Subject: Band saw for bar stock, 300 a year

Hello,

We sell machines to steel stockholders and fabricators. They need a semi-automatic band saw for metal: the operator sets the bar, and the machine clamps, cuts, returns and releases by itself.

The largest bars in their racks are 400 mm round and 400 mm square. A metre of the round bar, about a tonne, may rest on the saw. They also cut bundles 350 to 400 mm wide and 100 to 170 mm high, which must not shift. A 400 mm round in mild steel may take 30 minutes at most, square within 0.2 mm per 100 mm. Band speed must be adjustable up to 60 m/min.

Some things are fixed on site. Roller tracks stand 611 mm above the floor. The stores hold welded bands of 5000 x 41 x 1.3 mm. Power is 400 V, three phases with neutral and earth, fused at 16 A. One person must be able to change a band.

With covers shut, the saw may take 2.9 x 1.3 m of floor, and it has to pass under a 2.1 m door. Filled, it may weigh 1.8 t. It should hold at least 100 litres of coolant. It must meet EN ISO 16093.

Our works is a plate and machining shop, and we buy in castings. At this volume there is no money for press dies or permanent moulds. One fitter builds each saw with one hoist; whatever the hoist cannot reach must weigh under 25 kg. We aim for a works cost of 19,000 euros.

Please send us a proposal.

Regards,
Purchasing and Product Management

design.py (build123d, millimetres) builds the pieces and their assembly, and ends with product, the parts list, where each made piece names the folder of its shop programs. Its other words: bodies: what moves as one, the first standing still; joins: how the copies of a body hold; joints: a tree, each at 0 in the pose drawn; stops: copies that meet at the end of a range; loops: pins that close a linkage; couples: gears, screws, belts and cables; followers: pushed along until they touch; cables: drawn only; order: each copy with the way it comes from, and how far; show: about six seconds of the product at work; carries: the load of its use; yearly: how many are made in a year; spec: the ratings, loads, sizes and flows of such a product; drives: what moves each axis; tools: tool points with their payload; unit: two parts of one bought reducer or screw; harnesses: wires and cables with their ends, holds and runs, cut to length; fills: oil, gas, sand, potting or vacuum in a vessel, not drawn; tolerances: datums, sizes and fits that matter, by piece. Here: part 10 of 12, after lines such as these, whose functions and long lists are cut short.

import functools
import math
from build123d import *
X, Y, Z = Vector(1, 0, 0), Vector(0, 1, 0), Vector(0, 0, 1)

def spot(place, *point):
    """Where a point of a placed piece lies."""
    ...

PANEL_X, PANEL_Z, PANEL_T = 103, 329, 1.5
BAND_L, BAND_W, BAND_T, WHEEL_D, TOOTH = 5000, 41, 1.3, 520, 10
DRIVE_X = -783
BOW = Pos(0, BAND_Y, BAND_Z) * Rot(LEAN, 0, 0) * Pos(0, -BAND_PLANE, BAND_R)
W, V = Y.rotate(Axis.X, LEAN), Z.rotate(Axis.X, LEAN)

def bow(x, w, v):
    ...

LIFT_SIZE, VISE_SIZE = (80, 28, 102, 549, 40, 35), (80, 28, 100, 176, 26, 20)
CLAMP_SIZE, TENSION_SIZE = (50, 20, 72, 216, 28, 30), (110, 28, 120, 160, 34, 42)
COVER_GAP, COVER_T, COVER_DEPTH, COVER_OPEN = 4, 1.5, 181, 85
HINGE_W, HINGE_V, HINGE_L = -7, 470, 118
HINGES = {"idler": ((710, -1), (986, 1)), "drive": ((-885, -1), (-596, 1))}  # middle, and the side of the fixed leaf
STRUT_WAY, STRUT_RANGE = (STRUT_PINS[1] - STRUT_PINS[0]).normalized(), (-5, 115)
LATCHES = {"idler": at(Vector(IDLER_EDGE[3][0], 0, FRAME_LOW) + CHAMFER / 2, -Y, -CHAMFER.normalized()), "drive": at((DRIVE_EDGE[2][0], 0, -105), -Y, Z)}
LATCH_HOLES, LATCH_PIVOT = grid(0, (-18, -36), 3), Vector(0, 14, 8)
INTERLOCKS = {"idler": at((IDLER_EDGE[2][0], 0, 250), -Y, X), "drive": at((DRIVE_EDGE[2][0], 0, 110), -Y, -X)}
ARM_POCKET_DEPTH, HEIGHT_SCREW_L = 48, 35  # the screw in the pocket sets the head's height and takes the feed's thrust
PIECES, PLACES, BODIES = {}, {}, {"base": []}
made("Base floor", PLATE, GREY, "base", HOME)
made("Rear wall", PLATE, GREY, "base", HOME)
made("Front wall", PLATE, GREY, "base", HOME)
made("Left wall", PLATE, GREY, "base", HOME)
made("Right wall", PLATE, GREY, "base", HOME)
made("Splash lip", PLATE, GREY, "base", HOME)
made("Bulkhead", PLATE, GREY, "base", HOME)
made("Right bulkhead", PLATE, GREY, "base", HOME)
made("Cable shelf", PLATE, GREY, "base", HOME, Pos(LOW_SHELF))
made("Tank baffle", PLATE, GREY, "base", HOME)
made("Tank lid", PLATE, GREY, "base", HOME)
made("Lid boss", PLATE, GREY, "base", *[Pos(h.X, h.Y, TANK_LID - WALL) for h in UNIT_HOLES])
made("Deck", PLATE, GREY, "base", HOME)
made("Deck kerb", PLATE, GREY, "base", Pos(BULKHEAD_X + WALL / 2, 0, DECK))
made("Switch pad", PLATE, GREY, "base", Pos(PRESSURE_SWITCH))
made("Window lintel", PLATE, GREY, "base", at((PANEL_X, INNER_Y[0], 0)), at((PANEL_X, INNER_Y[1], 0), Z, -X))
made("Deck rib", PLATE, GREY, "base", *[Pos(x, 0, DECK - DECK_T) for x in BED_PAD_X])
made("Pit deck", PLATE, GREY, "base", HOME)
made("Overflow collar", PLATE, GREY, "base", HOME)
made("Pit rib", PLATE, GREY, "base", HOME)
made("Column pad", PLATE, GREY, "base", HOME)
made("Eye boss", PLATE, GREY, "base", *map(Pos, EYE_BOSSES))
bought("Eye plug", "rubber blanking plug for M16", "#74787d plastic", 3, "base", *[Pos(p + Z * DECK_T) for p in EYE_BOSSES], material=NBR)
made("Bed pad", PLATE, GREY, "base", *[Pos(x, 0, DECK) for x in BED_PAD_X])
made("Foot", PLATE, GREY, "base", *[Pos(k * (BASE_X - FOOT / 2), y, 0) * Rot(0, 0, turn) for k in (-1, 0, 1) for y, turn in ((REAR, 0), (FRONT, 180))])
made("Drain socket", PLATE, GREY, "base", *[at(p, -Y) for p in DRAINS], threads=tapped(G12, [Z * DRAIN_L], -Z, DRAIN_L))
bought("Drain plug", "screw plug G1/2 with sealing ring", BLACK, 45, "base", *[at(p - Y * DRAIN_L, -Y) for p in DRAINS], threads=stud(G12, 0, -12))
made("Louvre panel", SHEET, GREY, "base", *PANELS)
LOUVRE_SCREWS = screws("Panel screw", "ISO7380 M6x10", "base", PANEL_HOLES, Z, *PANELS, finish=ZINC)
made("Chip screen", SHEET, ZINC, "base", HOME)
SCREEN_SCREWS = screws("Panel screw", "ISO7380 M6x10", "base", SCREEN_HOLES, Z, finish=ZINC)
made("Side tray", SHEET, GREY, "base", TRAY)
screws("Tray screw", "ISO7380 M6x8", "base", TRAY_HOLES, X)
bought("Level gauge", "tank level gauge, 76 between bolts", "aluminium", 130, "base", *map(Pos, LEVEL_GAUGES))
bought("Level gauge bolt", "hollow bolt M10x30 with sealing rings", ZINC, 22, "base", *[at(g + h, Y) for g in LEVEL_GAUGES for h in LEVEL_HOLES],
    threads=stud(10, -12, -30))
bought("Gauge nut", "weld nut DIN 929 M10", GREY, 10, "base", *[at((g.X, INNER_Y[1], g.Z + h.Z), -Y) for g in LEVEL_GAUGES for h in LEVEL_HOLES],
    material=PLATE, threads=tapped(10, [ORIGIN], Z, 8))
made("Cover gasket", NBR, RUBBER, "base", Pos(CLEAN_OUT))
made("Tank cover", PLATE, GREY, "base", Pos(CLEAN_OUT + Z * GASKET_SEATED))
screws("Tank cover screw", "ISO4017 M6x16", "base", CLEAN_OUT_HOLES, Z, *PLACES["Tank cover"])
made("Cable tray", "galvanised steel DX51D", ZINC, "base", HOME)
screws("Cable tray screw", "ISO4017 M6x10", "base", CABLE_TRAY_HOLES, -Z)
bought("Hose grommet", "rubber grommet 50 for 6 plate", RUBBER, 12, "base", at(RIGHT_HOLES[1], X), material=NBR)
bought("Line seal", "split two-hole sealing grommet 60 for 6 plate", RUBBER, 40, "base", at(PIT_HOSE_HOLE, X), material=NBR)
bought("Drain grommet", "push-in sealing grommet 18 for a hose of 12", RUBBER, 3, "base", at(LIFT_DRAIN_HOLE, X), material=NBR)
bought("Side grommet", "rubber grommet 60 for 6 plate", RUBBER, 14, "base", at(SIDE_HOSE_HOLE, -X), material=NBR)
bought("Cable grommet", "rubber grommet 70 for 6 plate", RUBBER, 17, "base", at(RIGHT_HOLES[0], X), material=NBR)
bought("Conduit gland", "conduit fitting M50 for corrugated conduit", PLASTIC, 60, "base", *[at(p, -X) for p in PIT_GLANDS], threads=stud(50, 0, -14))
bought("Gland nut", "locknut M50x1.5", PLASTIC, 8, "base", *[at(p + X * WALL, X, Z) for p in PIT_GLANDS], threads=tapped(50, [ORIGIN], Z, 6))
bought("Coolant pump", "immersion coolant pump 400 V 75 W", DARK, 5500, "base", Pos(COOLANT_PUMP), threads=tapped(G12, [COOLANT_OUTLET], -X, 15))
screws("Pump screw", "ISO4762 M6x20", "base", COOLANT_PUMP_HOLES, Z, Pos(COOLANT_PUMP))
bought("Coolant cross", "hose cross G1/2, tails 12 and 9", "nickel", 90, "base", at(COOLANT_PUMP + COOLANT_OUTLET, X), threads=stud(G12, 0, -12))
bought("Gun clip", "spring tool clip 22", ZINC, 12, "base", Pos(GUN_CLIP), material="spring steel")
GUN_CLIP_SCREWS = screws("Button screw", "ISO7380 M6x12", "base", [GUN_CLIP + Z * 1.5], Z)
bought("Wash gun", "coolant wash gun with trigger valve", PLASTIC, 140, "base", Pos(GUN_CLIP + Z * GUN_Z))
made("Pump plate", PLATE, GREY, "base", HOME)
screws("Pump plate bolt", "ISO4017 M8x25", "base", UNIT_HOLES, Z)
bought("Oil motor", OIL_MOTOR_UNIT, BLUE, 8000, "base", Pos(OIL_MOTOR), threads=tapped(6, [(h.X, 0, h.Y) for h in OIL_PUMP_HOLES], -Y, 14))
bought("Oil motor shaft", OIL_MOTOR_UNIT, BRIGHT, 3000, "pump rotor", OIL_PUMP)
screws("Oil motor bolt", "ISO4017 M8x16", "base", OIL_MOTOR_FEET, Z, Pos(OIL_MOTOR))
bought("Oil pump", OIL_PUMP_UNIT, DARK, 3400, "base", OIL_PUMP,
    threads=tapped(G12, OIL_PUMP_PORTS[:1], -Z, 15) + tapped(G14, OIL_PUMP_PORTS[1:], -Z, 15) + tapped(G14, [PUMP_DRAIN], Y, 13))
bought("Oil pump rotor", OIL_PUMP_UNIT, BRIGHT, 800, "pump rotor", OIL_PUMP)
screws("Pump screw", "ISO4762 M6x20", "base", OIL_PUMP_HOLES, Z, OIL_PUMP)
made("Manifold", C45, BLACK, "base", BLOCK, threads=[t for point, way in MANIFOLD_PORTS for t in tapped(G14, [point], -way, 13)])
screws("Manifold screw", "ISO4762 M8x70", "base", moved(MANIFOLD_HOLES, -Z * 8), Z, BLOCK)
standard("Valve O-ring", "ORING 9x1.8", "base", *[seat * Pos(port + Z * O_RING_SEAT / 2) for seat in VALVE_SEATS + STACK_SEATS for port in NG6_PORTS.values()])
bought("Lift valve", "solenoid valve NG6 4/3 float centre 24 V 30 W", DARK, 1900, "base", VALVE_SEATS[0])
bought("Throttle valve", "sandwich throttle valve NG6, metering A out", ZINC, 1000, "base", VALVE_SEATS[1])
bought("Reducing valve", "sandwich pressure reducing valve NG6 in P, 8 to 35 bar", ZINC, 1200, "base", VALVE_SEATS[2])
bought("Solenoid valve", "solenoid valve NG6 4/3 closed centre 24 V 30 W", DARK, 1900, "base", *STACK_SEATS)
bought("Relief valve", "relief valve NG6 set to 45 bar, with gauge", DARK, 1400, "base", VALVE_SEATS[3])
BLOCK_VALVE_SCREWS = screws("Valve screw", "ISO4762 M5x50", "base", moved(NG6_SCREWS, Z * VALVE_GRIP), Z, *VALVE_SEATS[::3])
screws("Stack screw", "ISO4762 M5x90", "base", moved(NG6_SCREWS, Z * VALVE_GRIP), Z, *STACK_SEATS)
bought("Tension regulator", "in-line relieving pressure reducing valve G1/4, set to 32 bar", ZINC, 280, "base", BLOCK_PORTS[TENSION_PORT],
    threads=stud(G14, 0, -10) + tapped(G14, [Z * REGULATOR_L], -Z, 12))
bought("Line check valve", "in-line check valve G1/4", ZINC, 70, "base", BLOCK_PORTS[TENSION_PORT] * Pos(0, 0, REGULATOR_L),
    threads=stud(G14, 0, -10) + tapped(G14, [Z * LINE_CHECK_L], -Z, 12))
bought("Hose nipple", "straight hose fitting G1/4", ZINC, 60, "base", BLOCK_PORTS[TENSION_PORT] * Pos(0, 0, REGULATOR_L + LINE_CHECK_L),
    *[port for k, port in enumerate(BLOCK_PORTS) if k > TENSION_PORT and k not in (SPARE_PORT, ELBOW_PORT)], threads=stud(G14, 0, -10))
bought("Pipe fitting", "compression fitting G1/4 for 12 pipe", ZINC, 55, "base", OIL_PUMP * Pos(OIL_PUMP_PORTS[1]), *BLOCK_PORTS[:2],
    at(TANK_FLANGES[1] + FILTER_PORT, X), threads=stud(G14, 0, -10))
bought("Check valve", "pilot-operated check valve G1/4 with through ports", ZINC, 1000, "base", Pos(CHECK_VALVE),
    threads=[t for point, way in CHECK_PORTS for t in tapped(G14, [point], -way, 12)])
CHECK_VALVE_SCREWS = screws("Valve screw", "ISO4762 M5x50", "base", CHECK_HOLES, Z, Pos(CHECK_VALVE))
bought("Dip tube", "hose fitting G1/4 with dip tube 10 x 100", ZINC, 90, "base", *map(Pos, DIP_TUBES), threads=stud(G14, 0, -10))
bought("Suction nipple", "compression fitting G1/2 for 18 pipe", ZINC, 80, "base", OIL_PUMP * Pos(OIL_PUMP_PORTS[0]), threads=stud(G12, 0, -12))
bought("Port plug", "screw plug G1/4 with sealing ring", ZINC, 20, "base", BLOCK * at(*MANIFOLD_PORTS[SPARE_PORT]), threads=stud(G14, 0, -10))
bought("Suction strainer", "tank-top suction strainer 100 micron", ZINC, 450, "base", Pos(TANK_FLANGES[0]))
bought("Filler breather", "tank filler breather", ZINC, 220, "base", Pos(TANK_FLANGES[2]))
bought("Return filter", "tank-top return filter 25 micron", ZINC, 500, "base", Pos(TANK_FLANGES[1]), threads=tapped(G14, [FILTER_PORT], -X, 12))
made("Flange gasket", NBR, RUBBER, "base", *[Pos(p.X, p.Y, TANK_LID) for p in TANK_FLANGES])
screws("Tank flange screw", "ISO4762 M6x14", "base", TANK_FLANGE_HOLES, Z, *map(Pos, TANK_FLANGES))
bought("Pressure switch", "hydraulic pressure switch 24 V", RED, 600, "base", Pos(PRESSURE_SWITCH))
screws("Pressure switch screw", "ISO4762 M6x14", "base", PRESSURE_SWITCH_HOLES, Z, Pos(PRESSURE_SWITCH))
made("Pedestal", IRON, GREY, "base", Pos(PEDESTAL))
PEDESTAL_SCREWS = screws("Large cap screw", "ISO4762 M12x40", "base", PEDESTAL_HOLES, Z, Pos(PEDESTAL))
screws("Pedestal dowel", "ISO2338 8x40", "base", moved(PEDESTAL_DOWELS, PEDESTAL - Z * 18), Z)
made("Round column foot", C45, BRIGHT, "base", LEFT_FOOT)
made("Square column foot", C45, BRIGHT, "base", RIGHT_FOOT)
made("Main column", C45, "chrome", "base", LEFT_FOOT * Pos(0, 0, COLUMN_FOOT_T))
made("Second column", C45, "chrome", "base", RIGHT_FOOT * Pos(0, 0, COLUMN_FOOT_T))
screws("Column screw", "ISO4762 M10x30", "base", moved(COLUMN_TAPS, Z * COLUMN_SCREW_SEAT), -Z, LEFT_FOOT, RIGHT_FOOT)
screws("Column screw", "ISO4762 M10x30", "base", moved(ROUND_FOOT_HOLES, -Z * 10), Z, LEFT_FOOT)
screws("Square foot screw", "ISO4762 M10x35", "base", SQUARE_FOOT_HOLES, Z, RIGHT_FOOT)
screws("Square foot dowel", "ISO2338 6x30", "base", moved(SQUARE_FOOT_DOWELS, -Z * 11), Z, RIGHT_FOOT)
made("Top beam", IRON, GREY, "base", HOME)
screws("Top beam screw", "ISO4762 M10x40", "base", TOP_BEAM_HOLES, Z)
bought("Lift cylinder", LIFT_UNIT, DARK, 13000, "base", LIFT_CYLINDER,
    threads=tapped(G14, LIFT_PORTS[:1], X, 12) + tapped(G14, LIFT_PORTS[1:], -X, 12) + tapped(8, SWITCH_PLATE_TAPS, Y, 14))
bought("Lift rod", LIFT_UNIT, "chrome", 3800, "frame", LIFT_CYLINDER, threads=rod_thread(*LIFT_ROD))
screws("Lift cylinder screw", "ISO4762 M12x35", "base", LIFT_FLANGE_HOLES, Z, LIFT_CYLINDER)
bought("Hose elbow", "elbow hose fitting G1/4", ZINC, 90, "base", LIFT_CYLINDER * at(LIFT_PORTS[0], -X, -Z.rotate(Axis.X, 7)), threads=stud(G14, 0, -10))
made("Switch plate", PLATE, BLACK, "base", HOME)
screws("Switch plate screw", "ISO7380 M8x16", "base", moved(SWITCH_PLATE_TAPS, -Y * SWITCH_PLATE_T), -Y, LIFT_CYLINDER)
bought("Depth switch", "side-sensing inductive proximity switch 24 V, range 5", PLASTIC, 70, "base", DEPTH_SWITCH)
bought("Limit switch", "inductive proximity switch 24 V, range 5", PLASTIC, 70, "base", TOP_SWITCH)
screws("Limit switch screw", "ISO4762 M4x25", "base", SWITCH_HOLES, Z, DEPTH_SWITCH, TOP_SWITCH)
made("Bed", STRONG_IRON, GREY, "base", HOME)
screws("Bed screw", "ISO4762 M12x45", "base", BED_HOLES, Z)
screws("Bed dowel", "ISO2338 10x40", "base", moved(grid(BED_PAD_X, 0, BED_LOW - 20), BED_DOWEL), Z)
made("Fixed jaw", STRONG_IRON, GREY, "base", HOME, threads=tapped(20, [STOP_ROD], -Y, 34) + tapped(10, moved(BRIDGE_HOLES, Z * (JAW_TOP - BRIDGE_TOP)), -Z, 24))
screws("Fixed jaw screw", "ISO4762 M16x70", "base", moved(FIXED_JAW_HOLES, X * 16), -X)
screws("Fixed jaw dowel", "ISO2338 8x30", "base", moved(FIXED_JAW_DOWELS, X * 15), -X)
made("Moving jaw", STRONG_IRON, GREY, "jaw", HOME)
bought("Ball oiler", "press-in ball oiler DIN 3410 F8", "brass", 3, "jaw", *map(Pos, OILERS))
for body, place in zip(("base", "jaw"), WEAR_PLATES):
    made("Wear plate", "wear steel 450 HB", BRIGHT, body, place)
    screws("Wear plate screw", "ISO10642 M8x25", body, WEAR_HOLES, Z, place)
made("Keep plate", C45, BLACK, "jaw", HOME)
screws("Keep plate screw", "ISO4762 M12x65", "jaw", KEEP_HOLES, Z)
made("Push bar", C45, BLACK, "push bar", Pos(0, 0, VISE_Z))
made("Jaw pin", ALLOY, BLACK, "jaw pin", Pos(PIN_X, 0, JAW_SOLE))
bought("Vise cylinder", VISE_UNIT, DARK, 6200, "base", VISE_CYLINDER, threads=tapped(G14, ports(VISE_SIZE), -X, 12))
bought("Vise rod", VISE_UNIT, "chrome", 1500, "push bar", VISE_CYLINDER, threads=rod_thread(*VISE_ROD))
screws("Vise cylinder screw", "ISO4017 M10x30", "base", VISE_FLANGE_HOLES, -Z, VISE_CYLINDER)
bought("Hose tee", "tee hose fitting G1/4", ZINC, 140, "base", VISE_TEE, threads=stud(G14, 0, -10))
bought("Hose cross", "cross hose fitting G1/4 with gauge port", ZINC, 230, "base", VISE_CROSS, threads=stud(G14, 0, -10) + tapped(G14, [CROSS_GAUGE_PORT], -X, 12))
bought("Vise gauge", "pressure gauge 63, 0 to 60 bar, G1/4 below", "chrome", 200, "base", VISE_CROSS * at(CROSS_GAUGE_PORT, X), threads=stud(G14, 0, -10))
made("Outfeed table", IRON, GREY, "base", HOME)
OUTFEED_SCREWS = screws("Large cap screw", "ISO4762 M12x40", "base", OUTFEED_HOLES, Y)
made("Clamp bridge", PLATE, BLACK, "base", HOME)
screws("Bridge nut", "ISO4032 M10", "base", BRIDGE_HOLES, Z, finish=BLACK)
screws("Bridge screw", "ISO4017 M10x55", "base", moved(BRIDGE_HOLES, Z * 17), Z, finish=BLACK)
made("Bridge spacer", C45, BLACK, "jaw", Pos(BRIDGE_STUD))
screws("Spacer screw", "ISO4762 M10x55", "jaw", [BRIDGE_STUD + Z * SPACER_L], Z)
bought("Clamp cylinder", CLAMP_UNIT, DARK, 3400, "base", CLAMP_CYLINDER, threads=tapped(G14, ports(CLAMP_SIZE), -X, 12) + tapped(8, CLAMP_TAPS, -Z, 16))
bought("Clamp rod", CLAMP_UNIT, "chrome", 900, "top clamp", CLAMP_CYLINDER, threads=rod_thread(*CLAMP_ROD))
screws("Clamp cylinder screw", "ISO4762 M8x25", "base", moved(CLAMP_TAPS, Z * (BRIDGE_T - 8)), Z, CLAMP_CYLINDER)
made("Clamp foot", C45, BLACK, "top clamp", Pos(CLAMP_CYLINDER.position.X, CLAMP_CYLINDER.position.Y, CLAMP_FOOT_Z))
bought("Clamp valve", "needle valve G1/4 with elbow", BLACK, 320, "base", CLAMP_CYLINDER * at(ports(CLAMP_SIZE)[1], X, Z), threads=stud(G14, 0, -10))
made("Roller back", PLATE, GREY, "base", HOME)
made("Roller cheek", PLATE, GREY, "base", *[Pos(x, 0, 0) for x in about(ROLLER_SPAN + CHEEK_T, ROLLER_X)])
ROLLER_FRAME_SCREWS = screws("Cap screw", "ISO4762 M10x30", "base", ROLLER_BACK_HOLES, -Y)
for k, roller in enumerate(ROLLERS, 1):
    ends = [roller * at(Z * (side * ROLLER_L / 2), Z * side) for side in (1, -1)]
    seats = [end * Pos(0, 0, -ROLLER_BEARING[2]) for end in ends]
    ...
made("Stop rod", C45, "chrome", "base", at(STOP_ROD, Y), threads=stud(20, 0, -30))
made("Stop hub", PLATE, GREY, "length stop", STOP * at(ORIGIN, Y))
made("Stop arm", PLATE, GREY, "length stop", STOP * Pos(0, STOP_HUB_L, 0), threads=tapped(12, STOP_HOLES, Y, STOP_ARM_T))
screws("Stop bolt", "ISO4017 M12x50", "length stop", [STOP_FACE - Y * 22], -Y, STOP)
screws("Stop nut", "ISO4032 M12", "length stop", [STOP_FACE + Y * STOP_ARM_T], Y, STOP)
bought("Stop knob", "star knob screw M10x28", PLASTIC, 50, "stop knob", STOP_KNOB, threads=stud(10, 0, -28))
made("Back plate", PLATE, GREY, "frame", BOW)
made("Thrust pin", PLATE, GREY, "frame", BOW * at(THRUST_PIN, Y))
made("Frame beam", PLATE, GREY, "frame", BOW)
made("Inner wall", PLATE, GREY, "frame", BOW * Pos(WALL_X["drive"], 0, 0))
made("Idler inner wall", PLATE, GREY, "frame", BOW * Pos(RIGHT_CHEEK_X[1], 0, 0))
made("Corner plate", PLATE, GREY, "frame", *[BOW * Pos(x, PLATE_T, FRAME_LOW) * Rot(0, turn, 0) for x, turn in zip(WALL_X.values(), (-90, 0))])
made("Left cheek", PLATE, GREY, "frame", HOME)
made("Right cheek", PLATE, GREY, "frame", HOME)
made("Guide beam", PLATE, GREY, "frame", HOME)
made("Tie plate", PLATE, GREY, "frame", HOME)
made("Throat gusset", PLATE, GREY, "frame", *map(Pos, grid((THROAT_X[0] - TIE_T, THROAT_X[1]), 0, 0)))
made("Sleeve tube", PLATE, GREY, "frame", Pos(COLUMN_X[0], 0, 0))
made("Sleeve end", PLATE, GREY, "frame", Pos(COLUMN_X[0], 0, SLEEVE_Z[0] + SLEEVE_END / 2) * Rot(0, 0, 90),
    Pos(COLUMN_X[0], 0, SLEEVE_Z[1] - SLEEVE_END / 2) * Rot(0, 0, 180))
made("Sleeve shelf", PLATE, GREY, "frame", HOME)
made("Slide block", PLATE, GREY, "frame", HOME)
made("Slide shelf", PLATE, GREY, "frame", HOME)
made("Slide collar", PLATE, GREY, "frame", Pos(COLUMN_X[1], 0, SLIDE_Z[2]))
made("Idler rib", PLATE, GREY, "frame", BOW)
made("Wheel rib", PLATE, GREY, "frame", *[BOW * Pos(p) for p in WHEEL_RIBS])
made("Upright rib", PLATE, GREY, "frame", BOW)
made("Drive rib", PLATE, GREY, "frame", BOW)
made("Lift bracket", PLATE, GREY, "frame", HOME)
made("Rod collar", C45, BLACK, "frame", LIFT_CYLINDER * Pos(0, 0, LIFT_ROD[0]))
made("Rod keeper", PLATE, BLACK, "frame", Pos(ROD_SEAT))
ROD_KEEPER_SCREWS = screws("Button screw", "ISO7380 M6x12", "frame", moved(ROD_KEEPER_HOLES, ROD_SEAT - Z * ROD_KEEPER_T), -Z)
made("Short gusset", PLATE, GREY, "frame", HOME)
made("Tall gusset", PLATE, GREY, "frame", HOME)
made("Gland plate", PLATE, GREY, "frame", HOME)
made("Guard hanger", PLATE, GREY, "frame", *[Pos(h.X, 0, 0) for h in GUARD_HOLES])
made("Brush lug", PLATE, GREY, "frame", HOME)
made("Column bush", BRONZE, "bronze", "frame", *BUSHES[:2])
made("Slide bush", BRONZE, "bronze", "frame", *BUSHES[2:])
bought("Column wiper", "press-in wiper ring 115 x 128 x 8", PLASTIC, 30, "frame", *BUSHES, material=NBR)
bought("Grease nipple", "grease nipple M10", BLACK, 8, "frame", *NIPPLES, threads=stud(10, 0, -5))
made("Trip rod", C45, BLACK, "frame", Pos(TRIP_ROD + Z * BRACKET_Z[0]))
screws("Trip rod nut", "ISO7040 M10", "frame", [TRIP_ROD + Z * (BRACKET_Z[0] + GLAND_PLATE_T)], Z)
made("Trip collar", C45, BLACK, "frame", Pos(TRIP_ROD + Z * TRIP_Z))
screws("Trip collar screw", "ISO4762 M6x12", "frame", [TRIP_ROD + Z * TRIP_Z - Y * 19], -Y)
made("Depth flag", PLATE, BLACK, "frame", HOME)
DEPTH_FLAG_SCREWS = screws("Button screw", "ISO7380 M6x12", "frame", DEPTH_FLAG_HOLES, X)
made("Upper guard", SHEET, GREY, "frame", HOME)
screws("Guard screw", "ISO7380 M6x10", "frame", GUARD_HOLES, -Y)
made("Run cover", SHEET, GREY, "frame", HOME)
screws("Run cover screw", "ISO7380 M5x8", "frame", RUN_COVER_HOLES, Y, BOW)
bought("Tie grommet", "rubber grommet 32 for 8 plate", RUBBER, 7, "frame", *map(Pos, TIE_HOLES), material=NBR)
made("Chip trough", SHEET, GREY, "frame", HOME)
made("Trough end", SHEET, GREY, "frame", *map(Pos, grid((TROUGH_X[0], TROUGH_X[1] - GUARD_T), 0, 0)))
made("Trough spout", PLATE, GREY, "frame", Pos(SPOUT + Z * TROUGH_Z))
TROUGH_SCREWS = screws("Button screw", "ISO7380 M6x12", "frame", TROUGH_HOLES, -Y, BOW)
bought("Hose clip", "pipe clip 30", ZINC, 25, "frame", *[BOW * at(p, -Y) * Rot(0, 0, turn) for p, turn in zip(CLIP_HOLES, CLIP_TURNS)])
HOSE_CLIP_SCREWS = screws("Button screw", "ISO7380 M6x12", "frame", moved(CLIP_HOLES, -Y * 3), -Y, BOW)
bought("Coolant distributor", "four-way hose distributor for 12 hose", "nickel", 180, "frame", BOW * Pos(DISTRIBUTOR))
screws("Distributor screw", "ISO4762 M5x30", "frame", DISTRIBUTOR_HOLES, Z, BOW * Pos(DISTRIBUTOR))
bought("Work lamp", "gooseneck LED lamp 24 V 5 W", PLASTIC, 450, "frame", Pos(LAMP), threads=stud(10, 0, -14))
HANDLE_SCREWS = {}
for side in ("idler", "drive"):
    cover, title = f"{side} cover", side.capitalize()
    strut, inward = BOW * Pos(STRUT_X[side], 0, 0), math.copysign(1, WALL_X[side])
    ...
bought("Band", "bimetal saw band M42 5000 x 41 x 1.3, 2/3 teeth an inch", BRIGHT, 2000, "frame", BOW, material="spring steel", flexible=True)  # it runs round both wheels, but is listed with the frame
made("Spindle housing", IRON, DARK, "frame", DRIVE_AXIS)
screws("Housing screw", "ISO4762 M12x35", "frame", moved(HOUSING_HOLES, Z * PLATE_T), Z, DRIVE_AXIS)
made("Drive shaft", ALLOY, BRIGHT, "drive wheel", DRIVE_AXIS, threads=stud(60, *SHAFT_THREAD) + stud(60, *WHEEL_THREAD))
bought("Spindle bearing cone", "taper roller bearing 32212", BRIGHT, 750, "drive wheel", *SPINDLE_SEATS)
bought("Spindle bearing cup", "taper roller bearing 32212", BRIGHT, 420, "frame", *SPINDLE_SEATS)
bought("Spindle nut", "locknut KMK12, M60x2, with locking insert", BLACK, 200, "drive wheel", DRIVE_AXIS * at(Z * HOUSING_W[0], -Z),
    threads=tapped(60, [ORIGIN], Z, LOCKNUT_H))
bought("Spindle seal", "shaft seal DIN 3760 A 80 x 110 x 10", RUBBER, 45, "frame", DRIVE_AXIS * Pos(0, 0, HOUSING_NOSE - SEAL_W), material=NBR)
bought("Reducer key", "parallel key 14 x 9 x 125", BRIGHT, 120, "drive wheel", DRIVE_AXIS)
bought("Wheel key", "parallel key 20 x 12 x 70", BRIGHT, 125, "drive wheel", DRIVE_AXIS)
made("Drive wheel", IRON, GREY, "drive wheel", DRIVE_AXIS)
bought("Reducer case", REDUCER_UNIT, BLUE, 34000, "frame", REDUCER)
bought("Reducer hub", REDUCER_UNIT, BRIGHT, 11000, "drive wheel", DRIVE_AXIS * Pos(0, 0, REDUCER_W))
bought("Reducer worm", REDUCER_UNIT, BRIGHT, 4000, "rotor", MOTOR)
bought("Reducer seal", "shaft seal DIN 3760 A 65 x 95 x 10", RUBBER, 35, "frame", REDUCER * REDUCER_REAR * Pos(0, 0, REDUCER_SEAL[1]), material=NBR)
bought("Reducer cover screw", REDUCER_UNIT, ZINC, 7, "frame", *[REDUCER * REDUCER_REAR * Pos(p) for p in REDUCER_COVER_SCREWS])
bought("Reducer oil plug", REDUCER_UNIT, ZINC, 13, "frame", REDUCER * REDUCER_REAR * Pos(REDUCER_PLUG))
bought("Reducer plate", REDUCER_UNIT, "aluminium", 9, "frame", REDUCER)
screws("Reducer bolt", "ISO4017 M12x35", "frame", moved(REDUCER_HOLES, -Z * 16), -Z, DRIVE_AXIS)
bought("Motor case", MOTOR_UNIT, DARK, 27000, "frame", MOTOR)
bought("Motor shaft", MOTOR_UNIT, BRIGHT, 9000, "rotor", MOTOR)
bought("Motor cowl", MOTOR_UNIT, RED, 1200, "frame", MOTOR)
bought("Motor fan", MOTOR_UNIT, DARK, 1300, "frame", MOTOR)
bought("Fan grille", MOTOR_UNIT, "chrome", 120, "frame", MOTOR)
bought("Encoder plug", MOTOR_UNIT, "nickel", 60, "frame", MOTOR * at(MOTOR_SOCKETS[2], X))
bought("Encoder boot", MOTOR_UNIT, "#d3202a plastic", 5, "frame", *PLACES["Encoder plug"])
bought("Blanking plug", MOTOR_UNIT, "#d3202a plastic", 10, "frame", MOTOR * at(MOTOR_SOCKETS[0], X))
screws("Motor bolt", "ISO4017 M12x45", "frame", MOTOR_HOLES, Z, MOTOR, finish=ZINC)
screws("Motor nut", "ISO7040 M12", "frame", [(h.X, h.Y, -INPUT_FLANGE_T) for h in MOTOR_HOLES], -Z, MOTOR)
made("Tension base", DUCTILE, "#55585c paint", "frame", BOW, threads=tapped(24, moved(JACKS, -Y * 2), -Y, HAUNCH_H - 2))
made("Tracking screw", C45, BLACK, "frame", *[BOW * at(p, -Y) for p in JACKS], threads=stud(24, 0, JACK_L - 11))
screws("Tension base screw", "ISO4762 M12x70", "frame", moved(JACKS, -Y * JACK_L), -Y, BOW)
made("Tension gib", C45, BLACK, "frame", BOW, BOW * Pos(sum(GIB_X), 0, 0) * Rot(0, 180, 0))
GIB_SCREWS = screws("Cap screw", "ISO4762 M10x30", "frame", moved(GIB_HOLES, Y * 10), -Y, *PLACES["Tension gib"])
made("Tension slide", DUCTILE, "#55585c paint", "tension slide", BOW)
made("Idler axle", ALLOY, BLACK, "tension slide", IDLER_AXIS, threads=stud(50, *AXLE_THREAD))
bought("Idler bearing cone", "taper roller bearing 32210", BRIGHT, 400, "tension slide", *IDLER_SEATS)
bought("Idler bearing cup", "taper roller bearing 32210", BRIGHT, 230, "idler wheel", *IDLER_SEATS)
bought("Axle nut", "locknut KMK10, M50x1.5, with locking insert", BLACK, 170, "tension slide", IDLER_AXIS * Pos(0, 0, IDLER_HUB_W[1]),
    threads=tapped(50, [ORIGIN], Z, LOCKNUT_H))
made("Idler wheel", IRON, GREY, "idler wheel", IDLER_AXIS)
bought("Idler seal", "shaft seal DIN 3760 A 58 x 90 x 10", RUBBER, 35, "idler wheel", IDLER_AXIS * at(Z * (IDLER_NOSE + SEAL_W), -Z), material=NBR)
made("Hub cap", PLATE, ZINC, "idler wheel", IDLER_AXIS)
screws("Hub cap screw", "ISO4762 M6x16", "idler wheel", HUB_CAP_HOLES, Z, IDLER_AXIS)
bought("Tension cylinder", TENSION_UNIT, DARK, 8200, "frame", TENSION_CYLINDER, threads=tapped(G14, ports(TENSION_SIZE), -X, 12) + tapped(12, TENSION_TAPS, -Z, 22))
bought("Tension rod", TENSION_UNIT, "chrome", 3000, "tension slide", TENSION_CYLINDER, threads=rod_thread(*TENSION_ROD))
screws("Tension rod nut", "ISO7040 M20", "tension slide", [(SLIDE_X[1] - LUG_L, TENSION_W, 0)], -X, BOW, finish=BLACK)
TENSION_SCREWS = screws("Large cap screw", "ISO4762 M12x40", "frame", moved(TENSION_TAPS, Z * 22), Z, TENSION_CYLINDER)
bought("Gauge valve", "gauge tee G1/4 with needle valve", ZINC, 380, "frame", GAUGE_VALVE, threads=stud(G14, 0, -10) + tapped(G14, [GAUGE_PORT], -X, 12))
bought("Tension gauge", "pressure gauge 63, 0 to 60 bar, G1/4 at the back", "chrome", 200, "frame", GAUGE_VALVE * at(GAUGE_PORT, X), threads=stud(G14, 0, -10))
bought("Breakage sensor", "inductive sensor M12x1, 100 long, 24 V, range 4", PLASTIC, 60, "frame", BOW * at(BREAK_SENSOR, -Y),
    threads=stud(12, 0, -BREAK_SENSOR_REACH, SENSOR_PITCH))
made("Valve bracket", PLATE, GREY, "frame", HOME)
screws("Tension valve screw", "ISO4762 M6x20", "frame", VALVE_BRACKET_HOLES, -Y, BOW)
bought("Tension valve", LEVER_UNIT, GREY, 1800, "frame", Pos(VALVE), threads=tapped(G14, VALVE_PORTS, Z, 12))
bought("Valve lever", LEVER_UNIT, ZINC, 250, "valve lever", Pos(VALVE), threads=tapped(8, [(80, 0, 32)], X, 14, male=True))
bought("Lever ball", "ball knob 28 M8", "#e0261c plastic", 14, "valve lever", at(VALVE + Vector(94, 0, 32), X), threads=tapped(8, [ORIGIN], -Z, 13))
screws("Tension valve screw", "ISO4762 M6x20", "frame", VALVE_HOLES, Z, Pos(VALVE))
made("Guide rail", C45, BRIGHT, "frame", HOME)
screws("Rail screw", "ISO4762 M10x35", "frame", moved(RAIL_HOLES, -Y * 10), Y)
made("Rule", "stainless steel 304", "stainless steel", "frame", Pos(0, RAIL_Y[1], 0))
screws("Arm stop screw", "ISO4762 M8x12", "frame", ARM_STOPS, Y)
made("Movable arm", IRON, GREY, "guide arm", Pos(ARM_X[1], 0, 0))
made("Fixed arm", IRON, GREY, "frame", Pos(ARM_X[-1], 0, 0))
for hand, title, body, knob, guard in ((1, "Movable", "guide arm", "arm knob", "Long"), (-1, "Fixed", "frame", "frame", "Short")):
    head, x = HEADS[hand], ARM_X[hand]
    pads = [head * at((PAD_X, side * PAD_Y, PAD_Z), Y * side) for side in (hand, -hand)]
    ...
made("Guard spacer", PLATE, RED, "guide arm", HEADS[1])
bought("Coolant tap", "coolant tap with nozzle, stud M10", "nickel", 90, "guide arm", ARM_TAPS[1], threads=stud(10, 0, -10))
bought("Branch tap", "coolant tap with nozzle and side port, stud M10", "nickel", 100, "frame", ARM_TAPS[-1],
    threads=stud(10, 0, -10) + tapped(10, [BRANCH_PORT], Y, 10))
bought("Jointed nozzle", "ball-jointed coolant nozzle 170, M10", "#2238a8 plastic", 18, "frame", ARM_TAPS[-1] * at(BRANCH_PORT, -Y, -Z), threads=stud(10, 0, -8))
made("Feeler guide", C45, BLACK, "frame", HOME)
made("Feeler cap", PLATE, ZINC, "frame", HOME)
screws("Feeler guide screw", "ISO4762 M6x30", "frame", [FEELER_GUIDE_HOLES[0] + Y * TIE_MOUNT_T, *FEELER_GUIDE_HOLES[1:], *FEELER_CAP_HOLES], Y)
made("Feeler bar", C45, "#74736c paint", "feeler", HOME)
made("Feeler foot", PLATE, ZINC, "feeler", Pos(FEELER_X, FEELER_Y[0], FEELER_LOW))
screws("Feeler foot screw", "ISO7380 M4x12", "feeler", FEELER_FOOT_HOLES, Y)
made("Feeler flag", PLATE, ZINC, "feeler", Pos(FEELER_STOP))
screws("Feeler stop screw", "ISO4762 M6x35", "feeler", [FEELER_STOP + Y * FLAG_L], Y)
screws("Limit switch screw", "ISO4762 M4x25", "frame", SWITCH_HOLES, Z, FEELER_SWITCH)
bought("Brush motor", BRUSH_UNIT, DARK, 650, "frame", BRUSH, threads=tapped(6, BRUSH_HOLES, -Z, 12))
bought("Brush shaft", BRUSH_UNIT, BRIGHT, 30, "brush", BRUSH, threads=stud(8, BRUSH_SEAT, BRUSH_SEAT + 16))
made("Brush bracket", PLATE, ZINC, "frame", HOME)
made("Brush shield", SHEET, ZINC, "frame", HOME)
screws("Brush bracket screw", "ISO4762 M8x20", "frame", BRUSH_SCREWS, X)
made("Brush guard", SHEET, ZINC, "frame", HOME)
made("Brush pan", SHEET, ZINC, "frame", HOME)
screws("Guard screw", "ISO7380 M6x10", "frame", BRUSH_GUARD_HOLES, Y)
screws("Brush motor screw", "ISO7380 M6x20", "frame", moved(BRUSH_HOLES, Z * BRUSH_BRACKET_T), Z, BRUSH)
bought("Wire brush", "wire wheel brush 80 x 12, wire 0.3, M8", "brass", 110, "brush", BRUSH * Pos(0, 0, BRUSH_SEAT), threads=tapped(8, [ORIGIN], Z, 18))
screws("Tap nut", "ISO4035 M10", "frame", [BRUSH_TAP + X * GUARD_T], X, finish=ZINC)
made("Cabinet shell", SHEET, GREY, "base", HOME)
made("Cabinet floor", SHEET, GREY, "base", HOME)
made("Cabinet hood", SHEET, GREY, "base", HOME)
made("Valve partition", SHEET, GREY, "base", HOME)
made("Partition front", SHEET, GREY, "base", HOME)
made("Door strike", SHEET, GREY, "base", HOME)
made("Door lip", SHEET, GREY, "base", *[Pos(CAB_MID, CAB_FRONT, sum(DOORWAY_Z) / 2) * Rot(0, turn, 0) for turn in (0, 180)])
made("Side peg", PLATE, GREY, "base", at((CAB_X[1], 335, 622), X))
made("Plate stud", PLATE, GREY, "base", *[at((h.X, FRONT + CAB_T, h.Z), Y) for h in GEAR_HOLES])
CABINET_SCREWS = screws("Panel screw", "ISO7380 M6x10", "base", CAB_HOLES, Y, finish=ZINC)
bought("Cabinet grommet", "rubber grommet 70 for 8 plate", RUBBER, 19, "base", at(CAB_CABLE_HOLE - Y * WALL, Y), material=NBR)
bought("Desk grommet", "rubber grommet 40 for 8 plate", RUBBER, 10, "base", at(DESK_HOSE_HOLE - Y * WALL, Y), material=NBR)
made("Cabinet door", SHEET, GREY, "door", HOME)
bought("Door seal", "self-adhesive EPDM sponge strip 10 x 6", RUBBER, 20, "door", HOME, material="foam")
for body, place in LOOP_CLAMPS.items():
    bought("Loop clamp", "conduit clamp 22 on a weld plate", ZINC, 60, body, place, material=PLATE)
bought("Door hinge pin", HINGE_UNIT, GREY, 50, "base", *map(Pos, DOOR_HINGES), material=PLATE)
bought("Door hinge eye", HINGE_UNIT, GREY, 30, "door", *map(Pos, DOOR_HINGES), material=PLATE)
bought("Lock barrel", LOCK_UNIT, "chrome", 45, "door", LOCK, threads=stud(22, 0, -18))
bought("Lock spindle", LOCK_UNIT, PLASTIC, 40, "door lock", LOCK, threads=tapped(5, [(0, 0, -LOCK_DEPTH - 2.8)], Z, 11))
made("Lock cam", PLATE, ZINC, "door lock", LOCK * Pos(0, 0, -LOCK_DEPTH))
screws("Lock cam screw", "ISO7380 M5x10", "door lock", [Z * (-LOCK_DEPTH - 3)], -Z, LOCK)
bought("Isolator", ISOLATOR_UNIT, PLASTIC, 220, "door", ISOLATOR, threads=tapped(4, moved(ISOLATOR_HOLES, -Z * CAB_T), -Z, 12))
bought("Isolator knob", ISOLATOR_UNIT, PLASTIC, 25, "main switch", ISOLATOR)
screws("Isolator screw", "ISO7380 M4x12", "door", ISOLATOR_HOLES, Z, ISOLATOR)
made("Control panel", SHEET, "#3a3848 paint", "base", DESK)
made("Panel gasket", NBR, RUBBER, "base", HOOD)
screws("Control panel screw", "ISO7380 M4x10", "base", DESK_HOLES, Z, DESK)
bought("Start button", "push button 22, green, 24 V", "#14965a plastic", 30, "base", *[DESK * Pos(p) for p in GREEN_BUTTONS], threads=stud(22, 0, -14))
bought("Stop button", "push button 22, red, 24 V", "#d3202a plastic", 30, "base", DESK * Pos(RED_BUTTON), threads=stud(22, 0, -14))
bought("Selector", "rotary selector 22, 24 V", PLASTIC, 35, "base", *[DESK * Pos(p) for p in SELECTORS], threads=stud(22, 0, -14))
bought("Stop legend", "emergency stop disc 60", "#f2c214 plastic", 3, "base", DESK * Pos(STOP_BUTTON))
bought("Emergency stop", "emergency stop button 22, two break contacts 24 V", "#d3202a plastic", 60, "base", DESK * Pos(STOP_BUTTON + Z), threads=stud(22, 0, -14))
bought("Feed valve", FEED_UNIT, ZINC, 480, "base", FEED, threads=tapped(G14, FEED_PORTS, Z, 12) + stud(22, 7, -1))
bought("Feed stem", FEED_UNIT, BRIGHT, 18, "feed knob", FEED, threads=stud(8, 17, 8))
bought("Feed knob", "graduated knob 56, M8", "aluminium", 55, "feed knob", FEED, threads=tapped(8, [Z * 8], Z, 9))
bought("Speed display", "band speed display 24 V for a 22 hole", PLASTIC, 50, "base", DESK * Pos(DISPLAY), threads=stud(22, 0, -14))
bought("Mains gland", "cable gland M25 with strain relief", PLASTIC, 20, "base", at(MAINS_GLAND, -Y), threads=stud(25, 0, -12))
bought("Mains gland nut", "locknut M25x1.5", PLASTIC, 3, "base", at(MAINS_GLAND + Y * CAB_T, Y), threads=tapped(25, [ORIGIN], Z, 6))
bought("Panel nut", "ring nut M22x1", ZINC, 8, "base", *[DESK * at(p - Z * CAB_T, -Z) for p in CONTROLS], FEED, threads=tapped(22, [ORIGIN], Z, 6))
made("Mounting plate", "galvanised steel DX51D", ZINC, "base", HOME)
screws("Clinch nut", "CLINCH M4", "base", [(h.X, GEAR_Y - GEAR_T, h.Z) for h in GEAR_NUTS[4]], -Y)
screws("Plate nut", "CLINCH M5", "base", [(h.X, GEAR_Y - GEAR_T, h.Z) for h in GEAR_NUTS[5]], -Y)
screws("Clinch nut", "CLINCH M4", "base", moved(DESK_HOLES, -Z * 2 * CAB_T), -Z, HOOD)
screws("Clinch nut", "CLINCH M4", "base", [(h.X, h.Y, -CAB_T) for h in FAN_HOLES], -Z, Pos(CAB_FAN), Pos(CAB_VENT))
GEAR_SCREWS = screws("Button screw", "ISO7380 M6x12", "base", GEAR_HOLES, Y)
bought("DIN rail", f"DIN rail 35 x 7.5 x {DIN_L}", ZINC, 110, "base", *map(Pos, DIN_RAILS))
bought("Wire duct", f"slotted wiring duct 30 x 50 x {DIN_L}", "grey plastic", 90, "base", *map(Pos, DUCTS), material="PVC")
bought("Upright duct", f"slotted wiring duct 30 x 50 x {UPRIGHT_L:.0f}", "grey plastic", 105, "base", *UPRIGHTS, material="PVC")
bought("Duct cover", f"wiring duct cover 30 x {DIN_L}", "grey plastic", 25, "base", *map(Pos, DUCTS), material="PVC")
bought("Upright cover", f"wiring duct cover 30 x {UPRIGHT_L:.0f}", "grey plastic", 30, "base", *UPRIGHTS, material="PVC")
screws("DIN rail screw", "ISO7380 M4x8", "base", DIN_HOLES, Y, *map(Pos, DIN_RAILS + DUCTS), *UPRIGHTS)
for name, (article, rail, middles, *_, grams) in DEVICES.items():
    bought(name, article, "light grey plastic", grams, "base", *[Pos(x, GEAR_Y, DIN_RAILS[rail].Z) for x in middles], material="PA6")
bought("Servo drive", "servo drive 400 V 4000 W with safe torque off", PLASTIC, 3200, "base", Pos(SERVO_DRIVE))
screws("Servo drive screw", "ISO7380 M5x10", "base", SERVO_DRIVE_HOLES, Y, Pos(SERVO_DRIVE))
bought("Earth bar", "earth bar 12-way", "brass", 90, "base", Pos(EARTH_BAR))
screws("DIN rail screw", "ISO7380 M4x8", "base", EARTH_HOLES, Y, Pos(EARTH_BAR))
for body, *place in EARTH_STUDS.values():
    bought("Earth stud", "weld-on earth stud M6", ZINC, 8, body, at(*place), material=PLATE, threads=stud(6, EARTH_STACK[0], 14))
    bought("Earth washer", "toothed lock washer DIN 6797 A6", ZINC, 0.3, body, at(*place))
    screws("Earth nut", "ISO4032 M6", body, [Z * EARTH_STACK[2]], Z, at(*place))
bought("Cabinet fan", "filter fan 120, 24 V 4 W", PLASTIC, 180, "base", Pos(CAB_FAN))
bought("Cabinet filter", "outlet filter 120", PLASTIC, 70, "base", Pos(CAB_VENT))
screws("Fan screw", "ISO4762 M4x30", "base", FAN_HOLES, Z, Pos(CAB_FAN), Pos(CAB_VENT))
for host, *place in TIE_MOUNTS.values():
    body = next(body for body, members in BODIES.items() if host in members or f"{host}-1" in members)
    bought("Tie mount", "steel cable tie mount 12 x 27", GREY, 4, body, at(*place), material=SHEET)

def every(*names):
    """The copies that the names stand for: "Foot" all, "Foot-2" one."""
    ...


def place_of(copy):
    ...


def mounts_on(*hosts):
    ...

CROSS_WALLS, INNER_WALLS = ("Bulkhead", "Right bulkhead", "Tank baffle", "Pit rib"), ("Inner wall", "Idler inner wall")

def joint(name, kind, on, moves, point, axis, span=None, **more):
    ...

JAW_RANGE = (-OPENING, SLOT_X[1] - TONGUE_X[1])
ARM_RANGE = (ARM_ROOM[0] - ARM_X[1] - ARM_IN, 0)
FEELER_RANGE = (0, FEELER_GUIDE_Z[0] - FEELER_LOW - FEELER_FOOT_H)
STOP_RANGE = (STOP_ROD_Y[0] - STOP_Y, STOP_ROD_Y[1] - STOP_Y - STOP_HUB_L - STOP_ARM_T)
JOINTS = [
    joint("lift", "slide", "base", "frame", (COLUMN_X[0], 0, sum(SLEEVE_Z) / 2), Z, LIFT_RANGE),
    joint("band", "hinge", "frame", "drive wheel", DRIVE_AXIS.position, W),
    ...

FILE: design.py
for k, side in enumerate(("idler", "drive"), 1):
    strut = Plane(place_of(f"Gas spring rod-{k}") * Pos(6, 0, 0))
    latch = BOW * LATCHES[side]
    JOINTS += [
        # The idler's cover also waits for the frame to be raised clear of the desk
        joint(f"{side} cover", "hinge", "frame", f"{side} cover", bow(HINGES[side][0][0], HINGE_W, HINGE_V), X, (0, COVER_OPEN), after={f"{side} latch": 30},
            holds_by=[f"Gas spring tube-{k}", f"Gas spring rod-{k}"]),
        joint(f"{side} latch", "hinge", "frame", f"{side} latch", spot(latch, LATCH_PIVOT), Plane(latch).x_dir, (0, 30),
            holds_by=[f"Latch base-{k}", f"Latch lever-{k}"]),
        joint(f"{side} strut swing", "hinge", "frame", f"{side} strut rod", strut.origin, X),
        joint(f"{side} strut", "slide", f"{side} strut rod", f"{side} strut tube", strut.origin, strut.z_dir, STRUT_RANGE),
    ]
STOPS = [
    {"joint": name, "at": value, "between": pair}
    for name, value, *pair in (
        ("feeler", FEELER_RANGE[0], "Feeler flag-1", "Feeler cap-1"),
        ("feeler", FEELER_RANGE[1], "Feeler foot-1", "Feeler guide-1"),
        ("guide arm", ARM_RANGE[0], "Movable arm-1", "Arm stop screw-1"),
        ("guide arm", ARM_RANGE[1], "Movable arm-1", "Arm stop screw-2"),
        ("jaw setting", JAW_RANGE[0], "Wear plate-2", "Wear plate-1"),
        ("jaw setting", JAW_RANGE[1], "Moving jaw-1", "Bed-1"),
        ("jaw pin", 0, "Jaw pin-1", "Moving jaw-1"),
        ("length stop", STOP_RANGE[0], "Stop hub-1", "Stop rod-1"),
        ("idler cover", 0, "Idler cover face-1", "Cover buffer-1"),
        ("drive cover", 0, "Drive cover face-1", "Cover buffer-2"),
    )
]

OIL_BAR, TENSION_BAR, BAND_TORQUE = 35, 32, 650
BAND_PULL = round(2 * BAND_W * BAND_T * 210, -2)  # both runs need 210 N/mm2; after the slide's friction the cylinder gives them 215 to 235


def thrust(size, pulling=False, bar=OIL_BAR):
    """A cylinder's force in newtons."""
    return round(bar / 10 * math.pi / 4 * (size[0] ** 2 - pulling * size[1] ** 2), -2)


TENSION_PULL = thrust(TENSION_SIZE, True, TENSION_BAR)
DRIVES = [
    {"joint": name, "by": [case, output], "rated": rated, "peak": peak, "speed": speed, "brake": holds}
    for name, case, output, rated, peak, speed, holds in (
        ("lift", "Lift cylinder-1", "Lift rod-1", thrust(LIFT_SIZE), thrust(LIFT_SIZE), 35, True),  # no brake: the pilot check valve holds it
        ("band", "Motor case-1", "Motor shaft-1", BAND_TORQUE, 1100, 257, False),  # 3750 W at 78% through the worm, at 70 m/min and 1710 rpm
        ("tension", "Tension cylinder-1", "Tension rod-1", TENSION_PULL, TENSION_PULL, 20, False),
        ("vise", "Vise cylinder-1", "Vise rod-1", thrust(VISE_SIZE), thrust(VISE_SIZE), 35, False),
        ("top clamp", "Clamp cylinder-1", "Clamp rod-1", thrust(CLAMP_SIZE), thrust(CLAMP_SIZE), 60, False),
        ("oil pump", "Oil motor-1", "Oil motor shaft-1", 5.1, 11, 8400, False),
        ("brush", "Brush motor-1", "Brush shaft-1", 0.6, 1.2, 1800, False),
    )
]


# ---------------------------------------------------------------- order of assembly


def put(way, travel, *names):
    """One step for each copy, in turn."""
    return [{"put": [copy], "from": way, "travel": travel} for copy in every(*names)]


def unit(way, travel, *names):
    """One step for copies that come together."""
    return [{"put": every(*names), "from": way, "travel": travel}]


def drive_in(*names, travel=None):
    """Screws and fittings, along their own axes; like ones that point the same way share a step."""
    steps = {}
    for copy in every(*names):
        name, way = copy.rpartition("-")[0], Plane(place_of(copy)).z_dir
        article = PIECES[name].get("bought", "")
        reach = int(article.split("x")[1]) + 2 if article.startswith("ISO") and "x" in article else 20
        steps.setdefault((name, *(round(c, 2) for c in way)), {"put": [], "from": way, "travel": travel or reach})["put"].append(copy)
    return list(steps.values())


def along(path, *names):
    return [{"put": every(*names), "path": path}]


def by_window(lift, *names):
    """Through the nearer service window of the base."""
    return [step for copy in every(*names) for step in along([Z * lift, Y * math.copysign(350, place_of(copy).position.Y)], copy)]


def from_bay_end(moves, *names):
    """From either end of the power unit's bay, out through the rear window."""
    return [step for copy in every(*names) for step in along([*moves, X * (PANEL_X - place_of(copy).position.X), -Y * 700], copy)]


def on_earth_stud(k):
    return [f"Earth {name}-{k}" for name in ("washer", "nut")]


def from_beside(name, lift, middle, reach):
    """Flange bolts that are brought round the case which overhangs them."""
    return [step for copy in every(name) for step in along([lift, X * math.copysign(reach, place_of(copy).position.X - middle), -W * 300], copy)]


def group(name, first, *steps, beside_it=()):
    """Built on the bench, beginning with the copy first and the other parts of its unit."""
    return [{"group": name, "steps": [{"put": every(first, *beside_it)}, *steps]}]


def roller_steps(k):
    a, b = 2 * k - 1, 2 * k
    return [
        *group(f"roller {k}", f"Roller-{k}",
               *unit(X, 30, f"Roller bearing inner-{a}", f"Roller bearing outer-{a}"), *put(-X, 480, f"Roller axle-{k}"),
               *unit(-X, 60, f"Roller bearing inner-{b}", f"Roller bearing outer-{b}"), *drive_in(f"Roller collar-{a}", f"Roller collar-{b}", travel=40)),
        *put(Z, 100, f"@roller {k}"), *drive_in(*[f"Roller {part}-{n}" for part in ("washer", "screw") for n in (a, b)]),
    ]


def roller_pin_steps(k):
    lower, upper = (unit(Z, 50, f"Guide bearing inner-{n}", f"Guide bearing outer-{n}") for n in (2 * k - 1, 2 * k))
    return group(f"roller pin {k}", f"Roller pin-{k}", *lower, *put(Z, 50, f"Roller spacer-{k}"), *upper)


def guide_steps(k, title):
    pair, from_behind = (2 * k - 1, 2 * k), [-Y * 38, X * (-100 if k == 1 else 100), -Y * 400]
    return [
        *roller_pin_steps(pair[0]), *roller_pin_steps(pair[1]),
        *group(f"head {k}", f"{title} guide head",
               *put(-Z, 60, f"Back pad-{k}", *[f"Side pad-{n}" for n in pair], *[f"@roller pin {n}" for n in pair]),
               *drive_in(f"Pad screw-{k}", f"Pad adjuster-{k}", f"Adjuster screw-{k}", *[f"Pin screw-{n}" for n in pair])),
        *group(f"arm {k}", f"{title} arm", *along([Z * (HEIGHT_SCREW_L + 2), -Y * 60], f"Height screw-{k}")),
        *along([Z * 20, Y * 60], f"@arm {k}"), *put(-Z, 60, f"Arm wedge-{k}"), *along(from_behind, f"Heel washer-{k}"), *along(from_behind, f"Heel screw-{k}"),
        *drive_in(f"Arm knob-{k}", travel=90),
        *put(-Z, 60, f"@head {k}"), *drive_in(*[f"Shank screw-{n}" for n in pair]),
    ]


def cover_steps(k, side):
    title, latch, switch = side.capitalize(), Plane(BOW * LATCHES[side]), Plane(BOW * INTERLOCKS[side])
    pair = (2 * k - 1, 2 * k)
    return [
        *put(W, 30, f"Cover buffer-{k}"), *unit(V, 300, f"Gas spring tube-{k}", f"Gas spring rod-{k}"), *drive_in(f"Strut screw-{pair[0]}", travel=24),
        *group(f"{side} cover", f"{title} cover face",
               *put(-W, 200, f"{title} cover skirt", f"{title} shutter", f"Strut lug-{k}", f"Left hinge eye-{k}", f"Right hinge eye-{k}"),
               *put(latch.y_dir, 30, f"Latch keeper-{k}"),
               *put(switch.x_dir, 30, f"Cover tongue-{k}"), *drive_in(*[f"Tongue {part}-{n}" for part in ("screw", "nut") for n in pair]),
               *drive_in(f"Cover handle-{k}", *HANDLE_SCREWS[side])),
        *along([V * 3, W * 250], f"@{side} cover"), *put(-X, 60, f"Left hinge pin-{k}"), *put(X, 60, f"Right hinge pin-{k}"),
        *drive_in(*[copy for name in ("Hinge washer", "Hinge screw") for copy in every(name)[4 * k - 4 : 4 * k]]),
        *drive_in(f"Strut screw-{pair[1]}", travel=24),  # with the cover swung up on its hinges
        *unit(latch.y_dir, 60, f"Latch base-{k}", f"Latch lever-{k}"), *drive_in(*[f"Latch screw-{n}" for n in pair]),
    ]


ORDER = [
    # The base is welded, tested for leaks, milled and painted.
    {"put": ["Base floor-1"]},
    *put(Z, 450, *CROSS_WALLS, "Cable shelf", "Column pad", "Rear wall", "Front wall", "Left wall", "Right wall"),
    *drive_in("Gauge nut", "Earth stud-1", *mounts_on("Right wall")),
    *group("tank lid", "Tank lid", *put(-Z, 30, "Lid boss")), *put(Z, 300, "@tank lid"),
    *group("pit deck", "Pit deck", *put(-Z, 30, *every("Eye boss")[:2]), *put(Z, 30, "Overflow collar", *mounts_on("Pit deck"))), *put(Z, 200, "@pit deck"),
    *group("deck", "Deck", *put(-Z, 30, "Window lintel", "Deck rib", *every("Eye boss")[2:], *mounts_on("Deck", "Deck rib-2"))),
    *put(Z, 120, "@deck", "Bed pad", "Deck kerb", "Switch pad", "Splash lip"),
    *put(-Z, 70, "Foot"), *drive_in("Drain socket"),
    # Tanks and power unit
    *drive_in("Drain plug", "Eye plug"), *put(Y, 30, "Level gauge"), *drive_in("Level gauge bolt", "Conduit gland-1", "Conduit gland-2", travel=30),
    *along([X * 60, -Z * 60, X * 200, -Y * 250], "Gland nut-1", "Gland nut-2"), *put(-X, 20, "Line seal", "Drain grommet"), *put(X, 20, "Side grommet"),
    *from_bay_end([-X * 20], "Hose grommet"), *from_bay_end([-X * 20, -Z * 40], "Cable grommet"),
    *group("check valve", "Check valve", *drive_in("Pipe fitting-5", *every("Hose nipple")[6:9])), *along([Z * 20, X * 200, -Y * 520], "@check valve"),
    *from_bay_end([Z * 60], *CHECK_VALVE_SCREWS), *from_bay_end([Z * 130], "Dip tube-2"),
    *along([Z * 30, -Y * 620], "Pump plate"), *by_window(45, "Pump plate bolt", "Flange gasket"),
    *by_window(166, "Suction strainer"), *by_window(150, "Filler breather"), *by_window(140, "Return filter"), *by_window(130, "Dip tube-1"),
    *by_window(65, "Tank flange screw"),
    *along([X * 20, Z * 60, Y * 250], "Pipe fitting-4"), *by_window(30, "Cover gasket", "Tank cover", "Tank cover screw"),
    # Valve block (19 kg) and motor with pump (15 kg) each slide over the plate from the rear window, with the tank shut.
    *group("valve block", "Manifold",
           *drive_in(*every("Valve O-ring")[:16]), *put(Z, 100, "Lift valve", "Throttle valve", "Reducing valve", "Relief valve"),
           *drive_in(*every("Valve O-ring")[16:]), *put(Z, 100, "Solenoid valve"),
           *drive_in(*BLOCK_VALVE_SCREWS, "Stack screw", "Port plug", "Tension regulator", "Line check valve", "Pipe fitting-2", "Pipe fitting-3",
                     *every("Hose nipple")[:6], "Hose elbow-5")),
    *along([Z * 7, -Y * 620], "@valve block"), *by_window(85, "Manifold screw"),
    *group("oil pump", "Oil motor", *unit(Y, 60, "Oil pump", "Oil pump rotor"), *drive_in(*every("Pump screw")[4:], "Suction nipple", "Pipe fitting-1", "Hose elbow-4"),
           beside_it=["Oil motor shaft"]),
    *along([Z * 10, -Y * 520], "@oil pump"),
    *[step for bolt in every("Oil motor bolt") for step in along([Z * 16.5, X * math.copysign(38, place_of(bolt).position.X), -Y * 350], bolt)],
    *along([-Z * 10, X * -63, -Y * 120], "Cable tray"), *along([-Z * 12, -X * 60, -Y * 200], "Cable tray screw-1"),
    *along([-Z * 90, -X * 60, -Y * 200], "Cable tray screw-2"),
    *group("coolant pump", "Coolant pump", *drive_in("Coolant cross")), *put(Z, 420, "@coolant pump", "Chip screen"),
    *drive_in(*every("Pump screw")[:4], *SCREEN_SCREWS, "Gun clip", *GUN_CLIP_SCREWS), *put(Z, 60, "Wash gun"),
    # Vise, rollers and length stop
    *group("vise", "Bed",
           *drive_in("Fixed jaw dowel"), *put(-X, 80, "Fixed jaw"), *drive_in("Fixed jaw screw"), *put(Z, 40, "Moving jaw"), *put(-Z, 120, "Keep plate"),
           *drive_in("Keep plate screw", "Ball oiler", "Wear plate", "Wear plate screw"),
           *put(X, 620, "Push bar"), *unit(X, 140, "Vise cylinder", "Vise rod"), *drive_in("Vise cylinder screw", "Hose tee", "Hose cross", "Vise gauge"),
           *put(Z, 110, "Jaw pin")),
    *put(Z, 100, "@vise"), *drive_in("Bed screw", "Bed dowel"), *put(Y, 60, "Outfeed table"), *drive_in(*OUTFEED_SCREWS),
    *group("roller frame", "Roller back", *put(-Y, 30, "Roller cheek")), *put(Z, 200, "@roller frame"), *drive_in(*ROLLER_FRAME_SCREWS), *roller_steps(1),
    *roller_steps(2),
    *put(Y, 40, "Stop rod"),
    *group("length stop", "Stop arm", *put(-Y, 20, "Stop hub"), *drive_in("Stop bolt", "Stop nut")), *put(Y, 260, "@length stop"), *drive_in("Stop knob"),
    *put(Z, 60, "Pressure switch"), *drive_in("Pressure switch screw"),
    # Columns and lift cylinder
    *put(Z, 200, "Pedestal"), *drive_in(*PEDESTAL_SCREWS, "Pedestal dowel"),
    *group("main column", "Main column", *put(-Z, 30, "Round column foot"), *drive_in(*every("Column screw")[:6])), *put(Z, 40, "@main column"),
    *drive_in(*every("Column screw")[12:]),
    *group("second column", "Second column", *put(-Z, 30, "Square column foot"), *drive_in(*every("Column screw")[6:12])), *put(Z, 40, "@second column"),
    *drive_in("Square foot screw", "Square foot dowel"),
    *unit(Z, 200, "Lift cylinder", "Lift rod"), *drive_in("Lift cylinder screw", "Hose elbow-1", "Rod collar"), *along([X * 11, Z * 160, -Y * 350], "Pipe fitting-6"),
    *put(-Y, 30, "Switch plate"), *drive_in("Switch plate screw", "Depth switch", "Limit switch-1", *every("Limit switch screw")[:4]),
    # The saw frame is welded, stress-relieved, bored, painted, bushed and lowered over the columns onto the lift rod.
    *group("saw frame", "Back plate",
           *put(W, 300, "Frame beam", "Right cheek", "Strut post", "Thrust pin"), *put(-V, 160, "Guard hanger", "Throat gusset"),
           *put(-W, 120, "Upright rib", "Idler rib", "Drive rib"),
           *put(Y, 400, "Sleeve tube", "Sleeve shelf", "Sleeve end", "Left cheek", "Slide block", "Slide shelf", "Slide collar"),
           *put(Y, 400, "Tie plate", "Guide beam", "Brush lug"),
           *put(-Y, 300, "Lift bracket", "Short gusset", "Tall gusset", "Gland plate", *mounts_on("Short gusset", "Gland plate")),
           *put(W, 300, *INNER_WALLS, "Wheel rib", "Corner plate"),
           *drive_in("Earth stud-2", *mounts_on("Back plate", "Idler rib", "Upright rib", "Tie plate", "Guide beam", "Left cheek", "Sleeve end-1")),
           *drive_in("Column bush", "Slide bush", "Column wiper", travel=110),
           *drive_in(*every("Grease nipple")[:4], "Tie grommet")),
    *put(Z, 1000, "@saw frame"), *along([-Z * 10, -Y * 200], "Rod keeper"), *along([-Z * 22, -Y * 200], *ROD_KEEPER_SCREWS),
    *put(Z, 160, "Top beam"), *drive_in("Top beam screw", "Conduit gland-3", "Conduit gland-4", "Gland nut-3", "Gland nut-4"),
    *put(-Z, 30, "Trip rod"), *drive_in("Trip rod nut"), *put(-Z, 40, "Trip collar"), *put(X, 20, "Depth flag"), *drive_in("Trip collar screw", *DEPTH_FLAG_SCREWS),
    # Band drive
    *group("trough", "Chip trough", *put(-Z, 20, "Trough spout"), *put(Z, 120, "Trough end"), *drive_in(*mounts_on("Chip trough"))),
    *put(-Z, 100, "@trough"), *drive_in(*TROUGH_SCREWS, "Interlock switch", "Interlock screw"),
    *group("spindle", "Drive shaft",
           *unit(-W, 340, "Spindle bearing cone-1", "Spindle bearing cup-1"), *put(-W, 340, "Spindle housing"),
           *unit(-W, 270, "Spindle bearing cone-2", "Spindle bearing cup-2"),
           *put(-W, 240, "Spindle nut-1"), *put(W, 80, "Spindle seal"), *put(X, 20, "Reducer key", "Wheel key")),
    *put(-W, 160, "@spindle"), *drive_in("Housing screw"), *along([-V * 8, W * 200], "Grease nipple-5"),
    *unit(-W, 260, "Reducer case", "Reducer hub", "Reducer worm", "Reducer cover screw", "Reducer oil plug", "Reducer plate"), *drive_in("Reducer seal"),
    *from_beside("Reducer bolt", -W * 37, DRIVE_X, 120),
    *put(W, 120, "Drive wheel"), *drive_in("Spindle nut-2"),
    # Tensioner
    *group("tensioner", "Tension base",
           *put(-W, 250, "Tension slide", "Idler axle"), *unit(X, 180, "Tension cylinder", "Tension rod"),
           *[step for screw in TENSION_SCREWS[::-1] for step in along([-X * 42, -W * 130], screw)],
           *along([-X * 27, -W * 60], "Tension rod nut"),
           *put(-W, 80, "Tension gib"), *drive_in(*GIB_SCREWS, *every("Grease nipple")[6:], "Hose elbow-3", "Gauge valve", "Tension gauge"),
           *drive_in("Tracking screw", travel=46)),
    *put(-W, 180, "@tensioner"), *drive_in("Tension base screw"), *drive_in("Breakage sensor", travel=95),
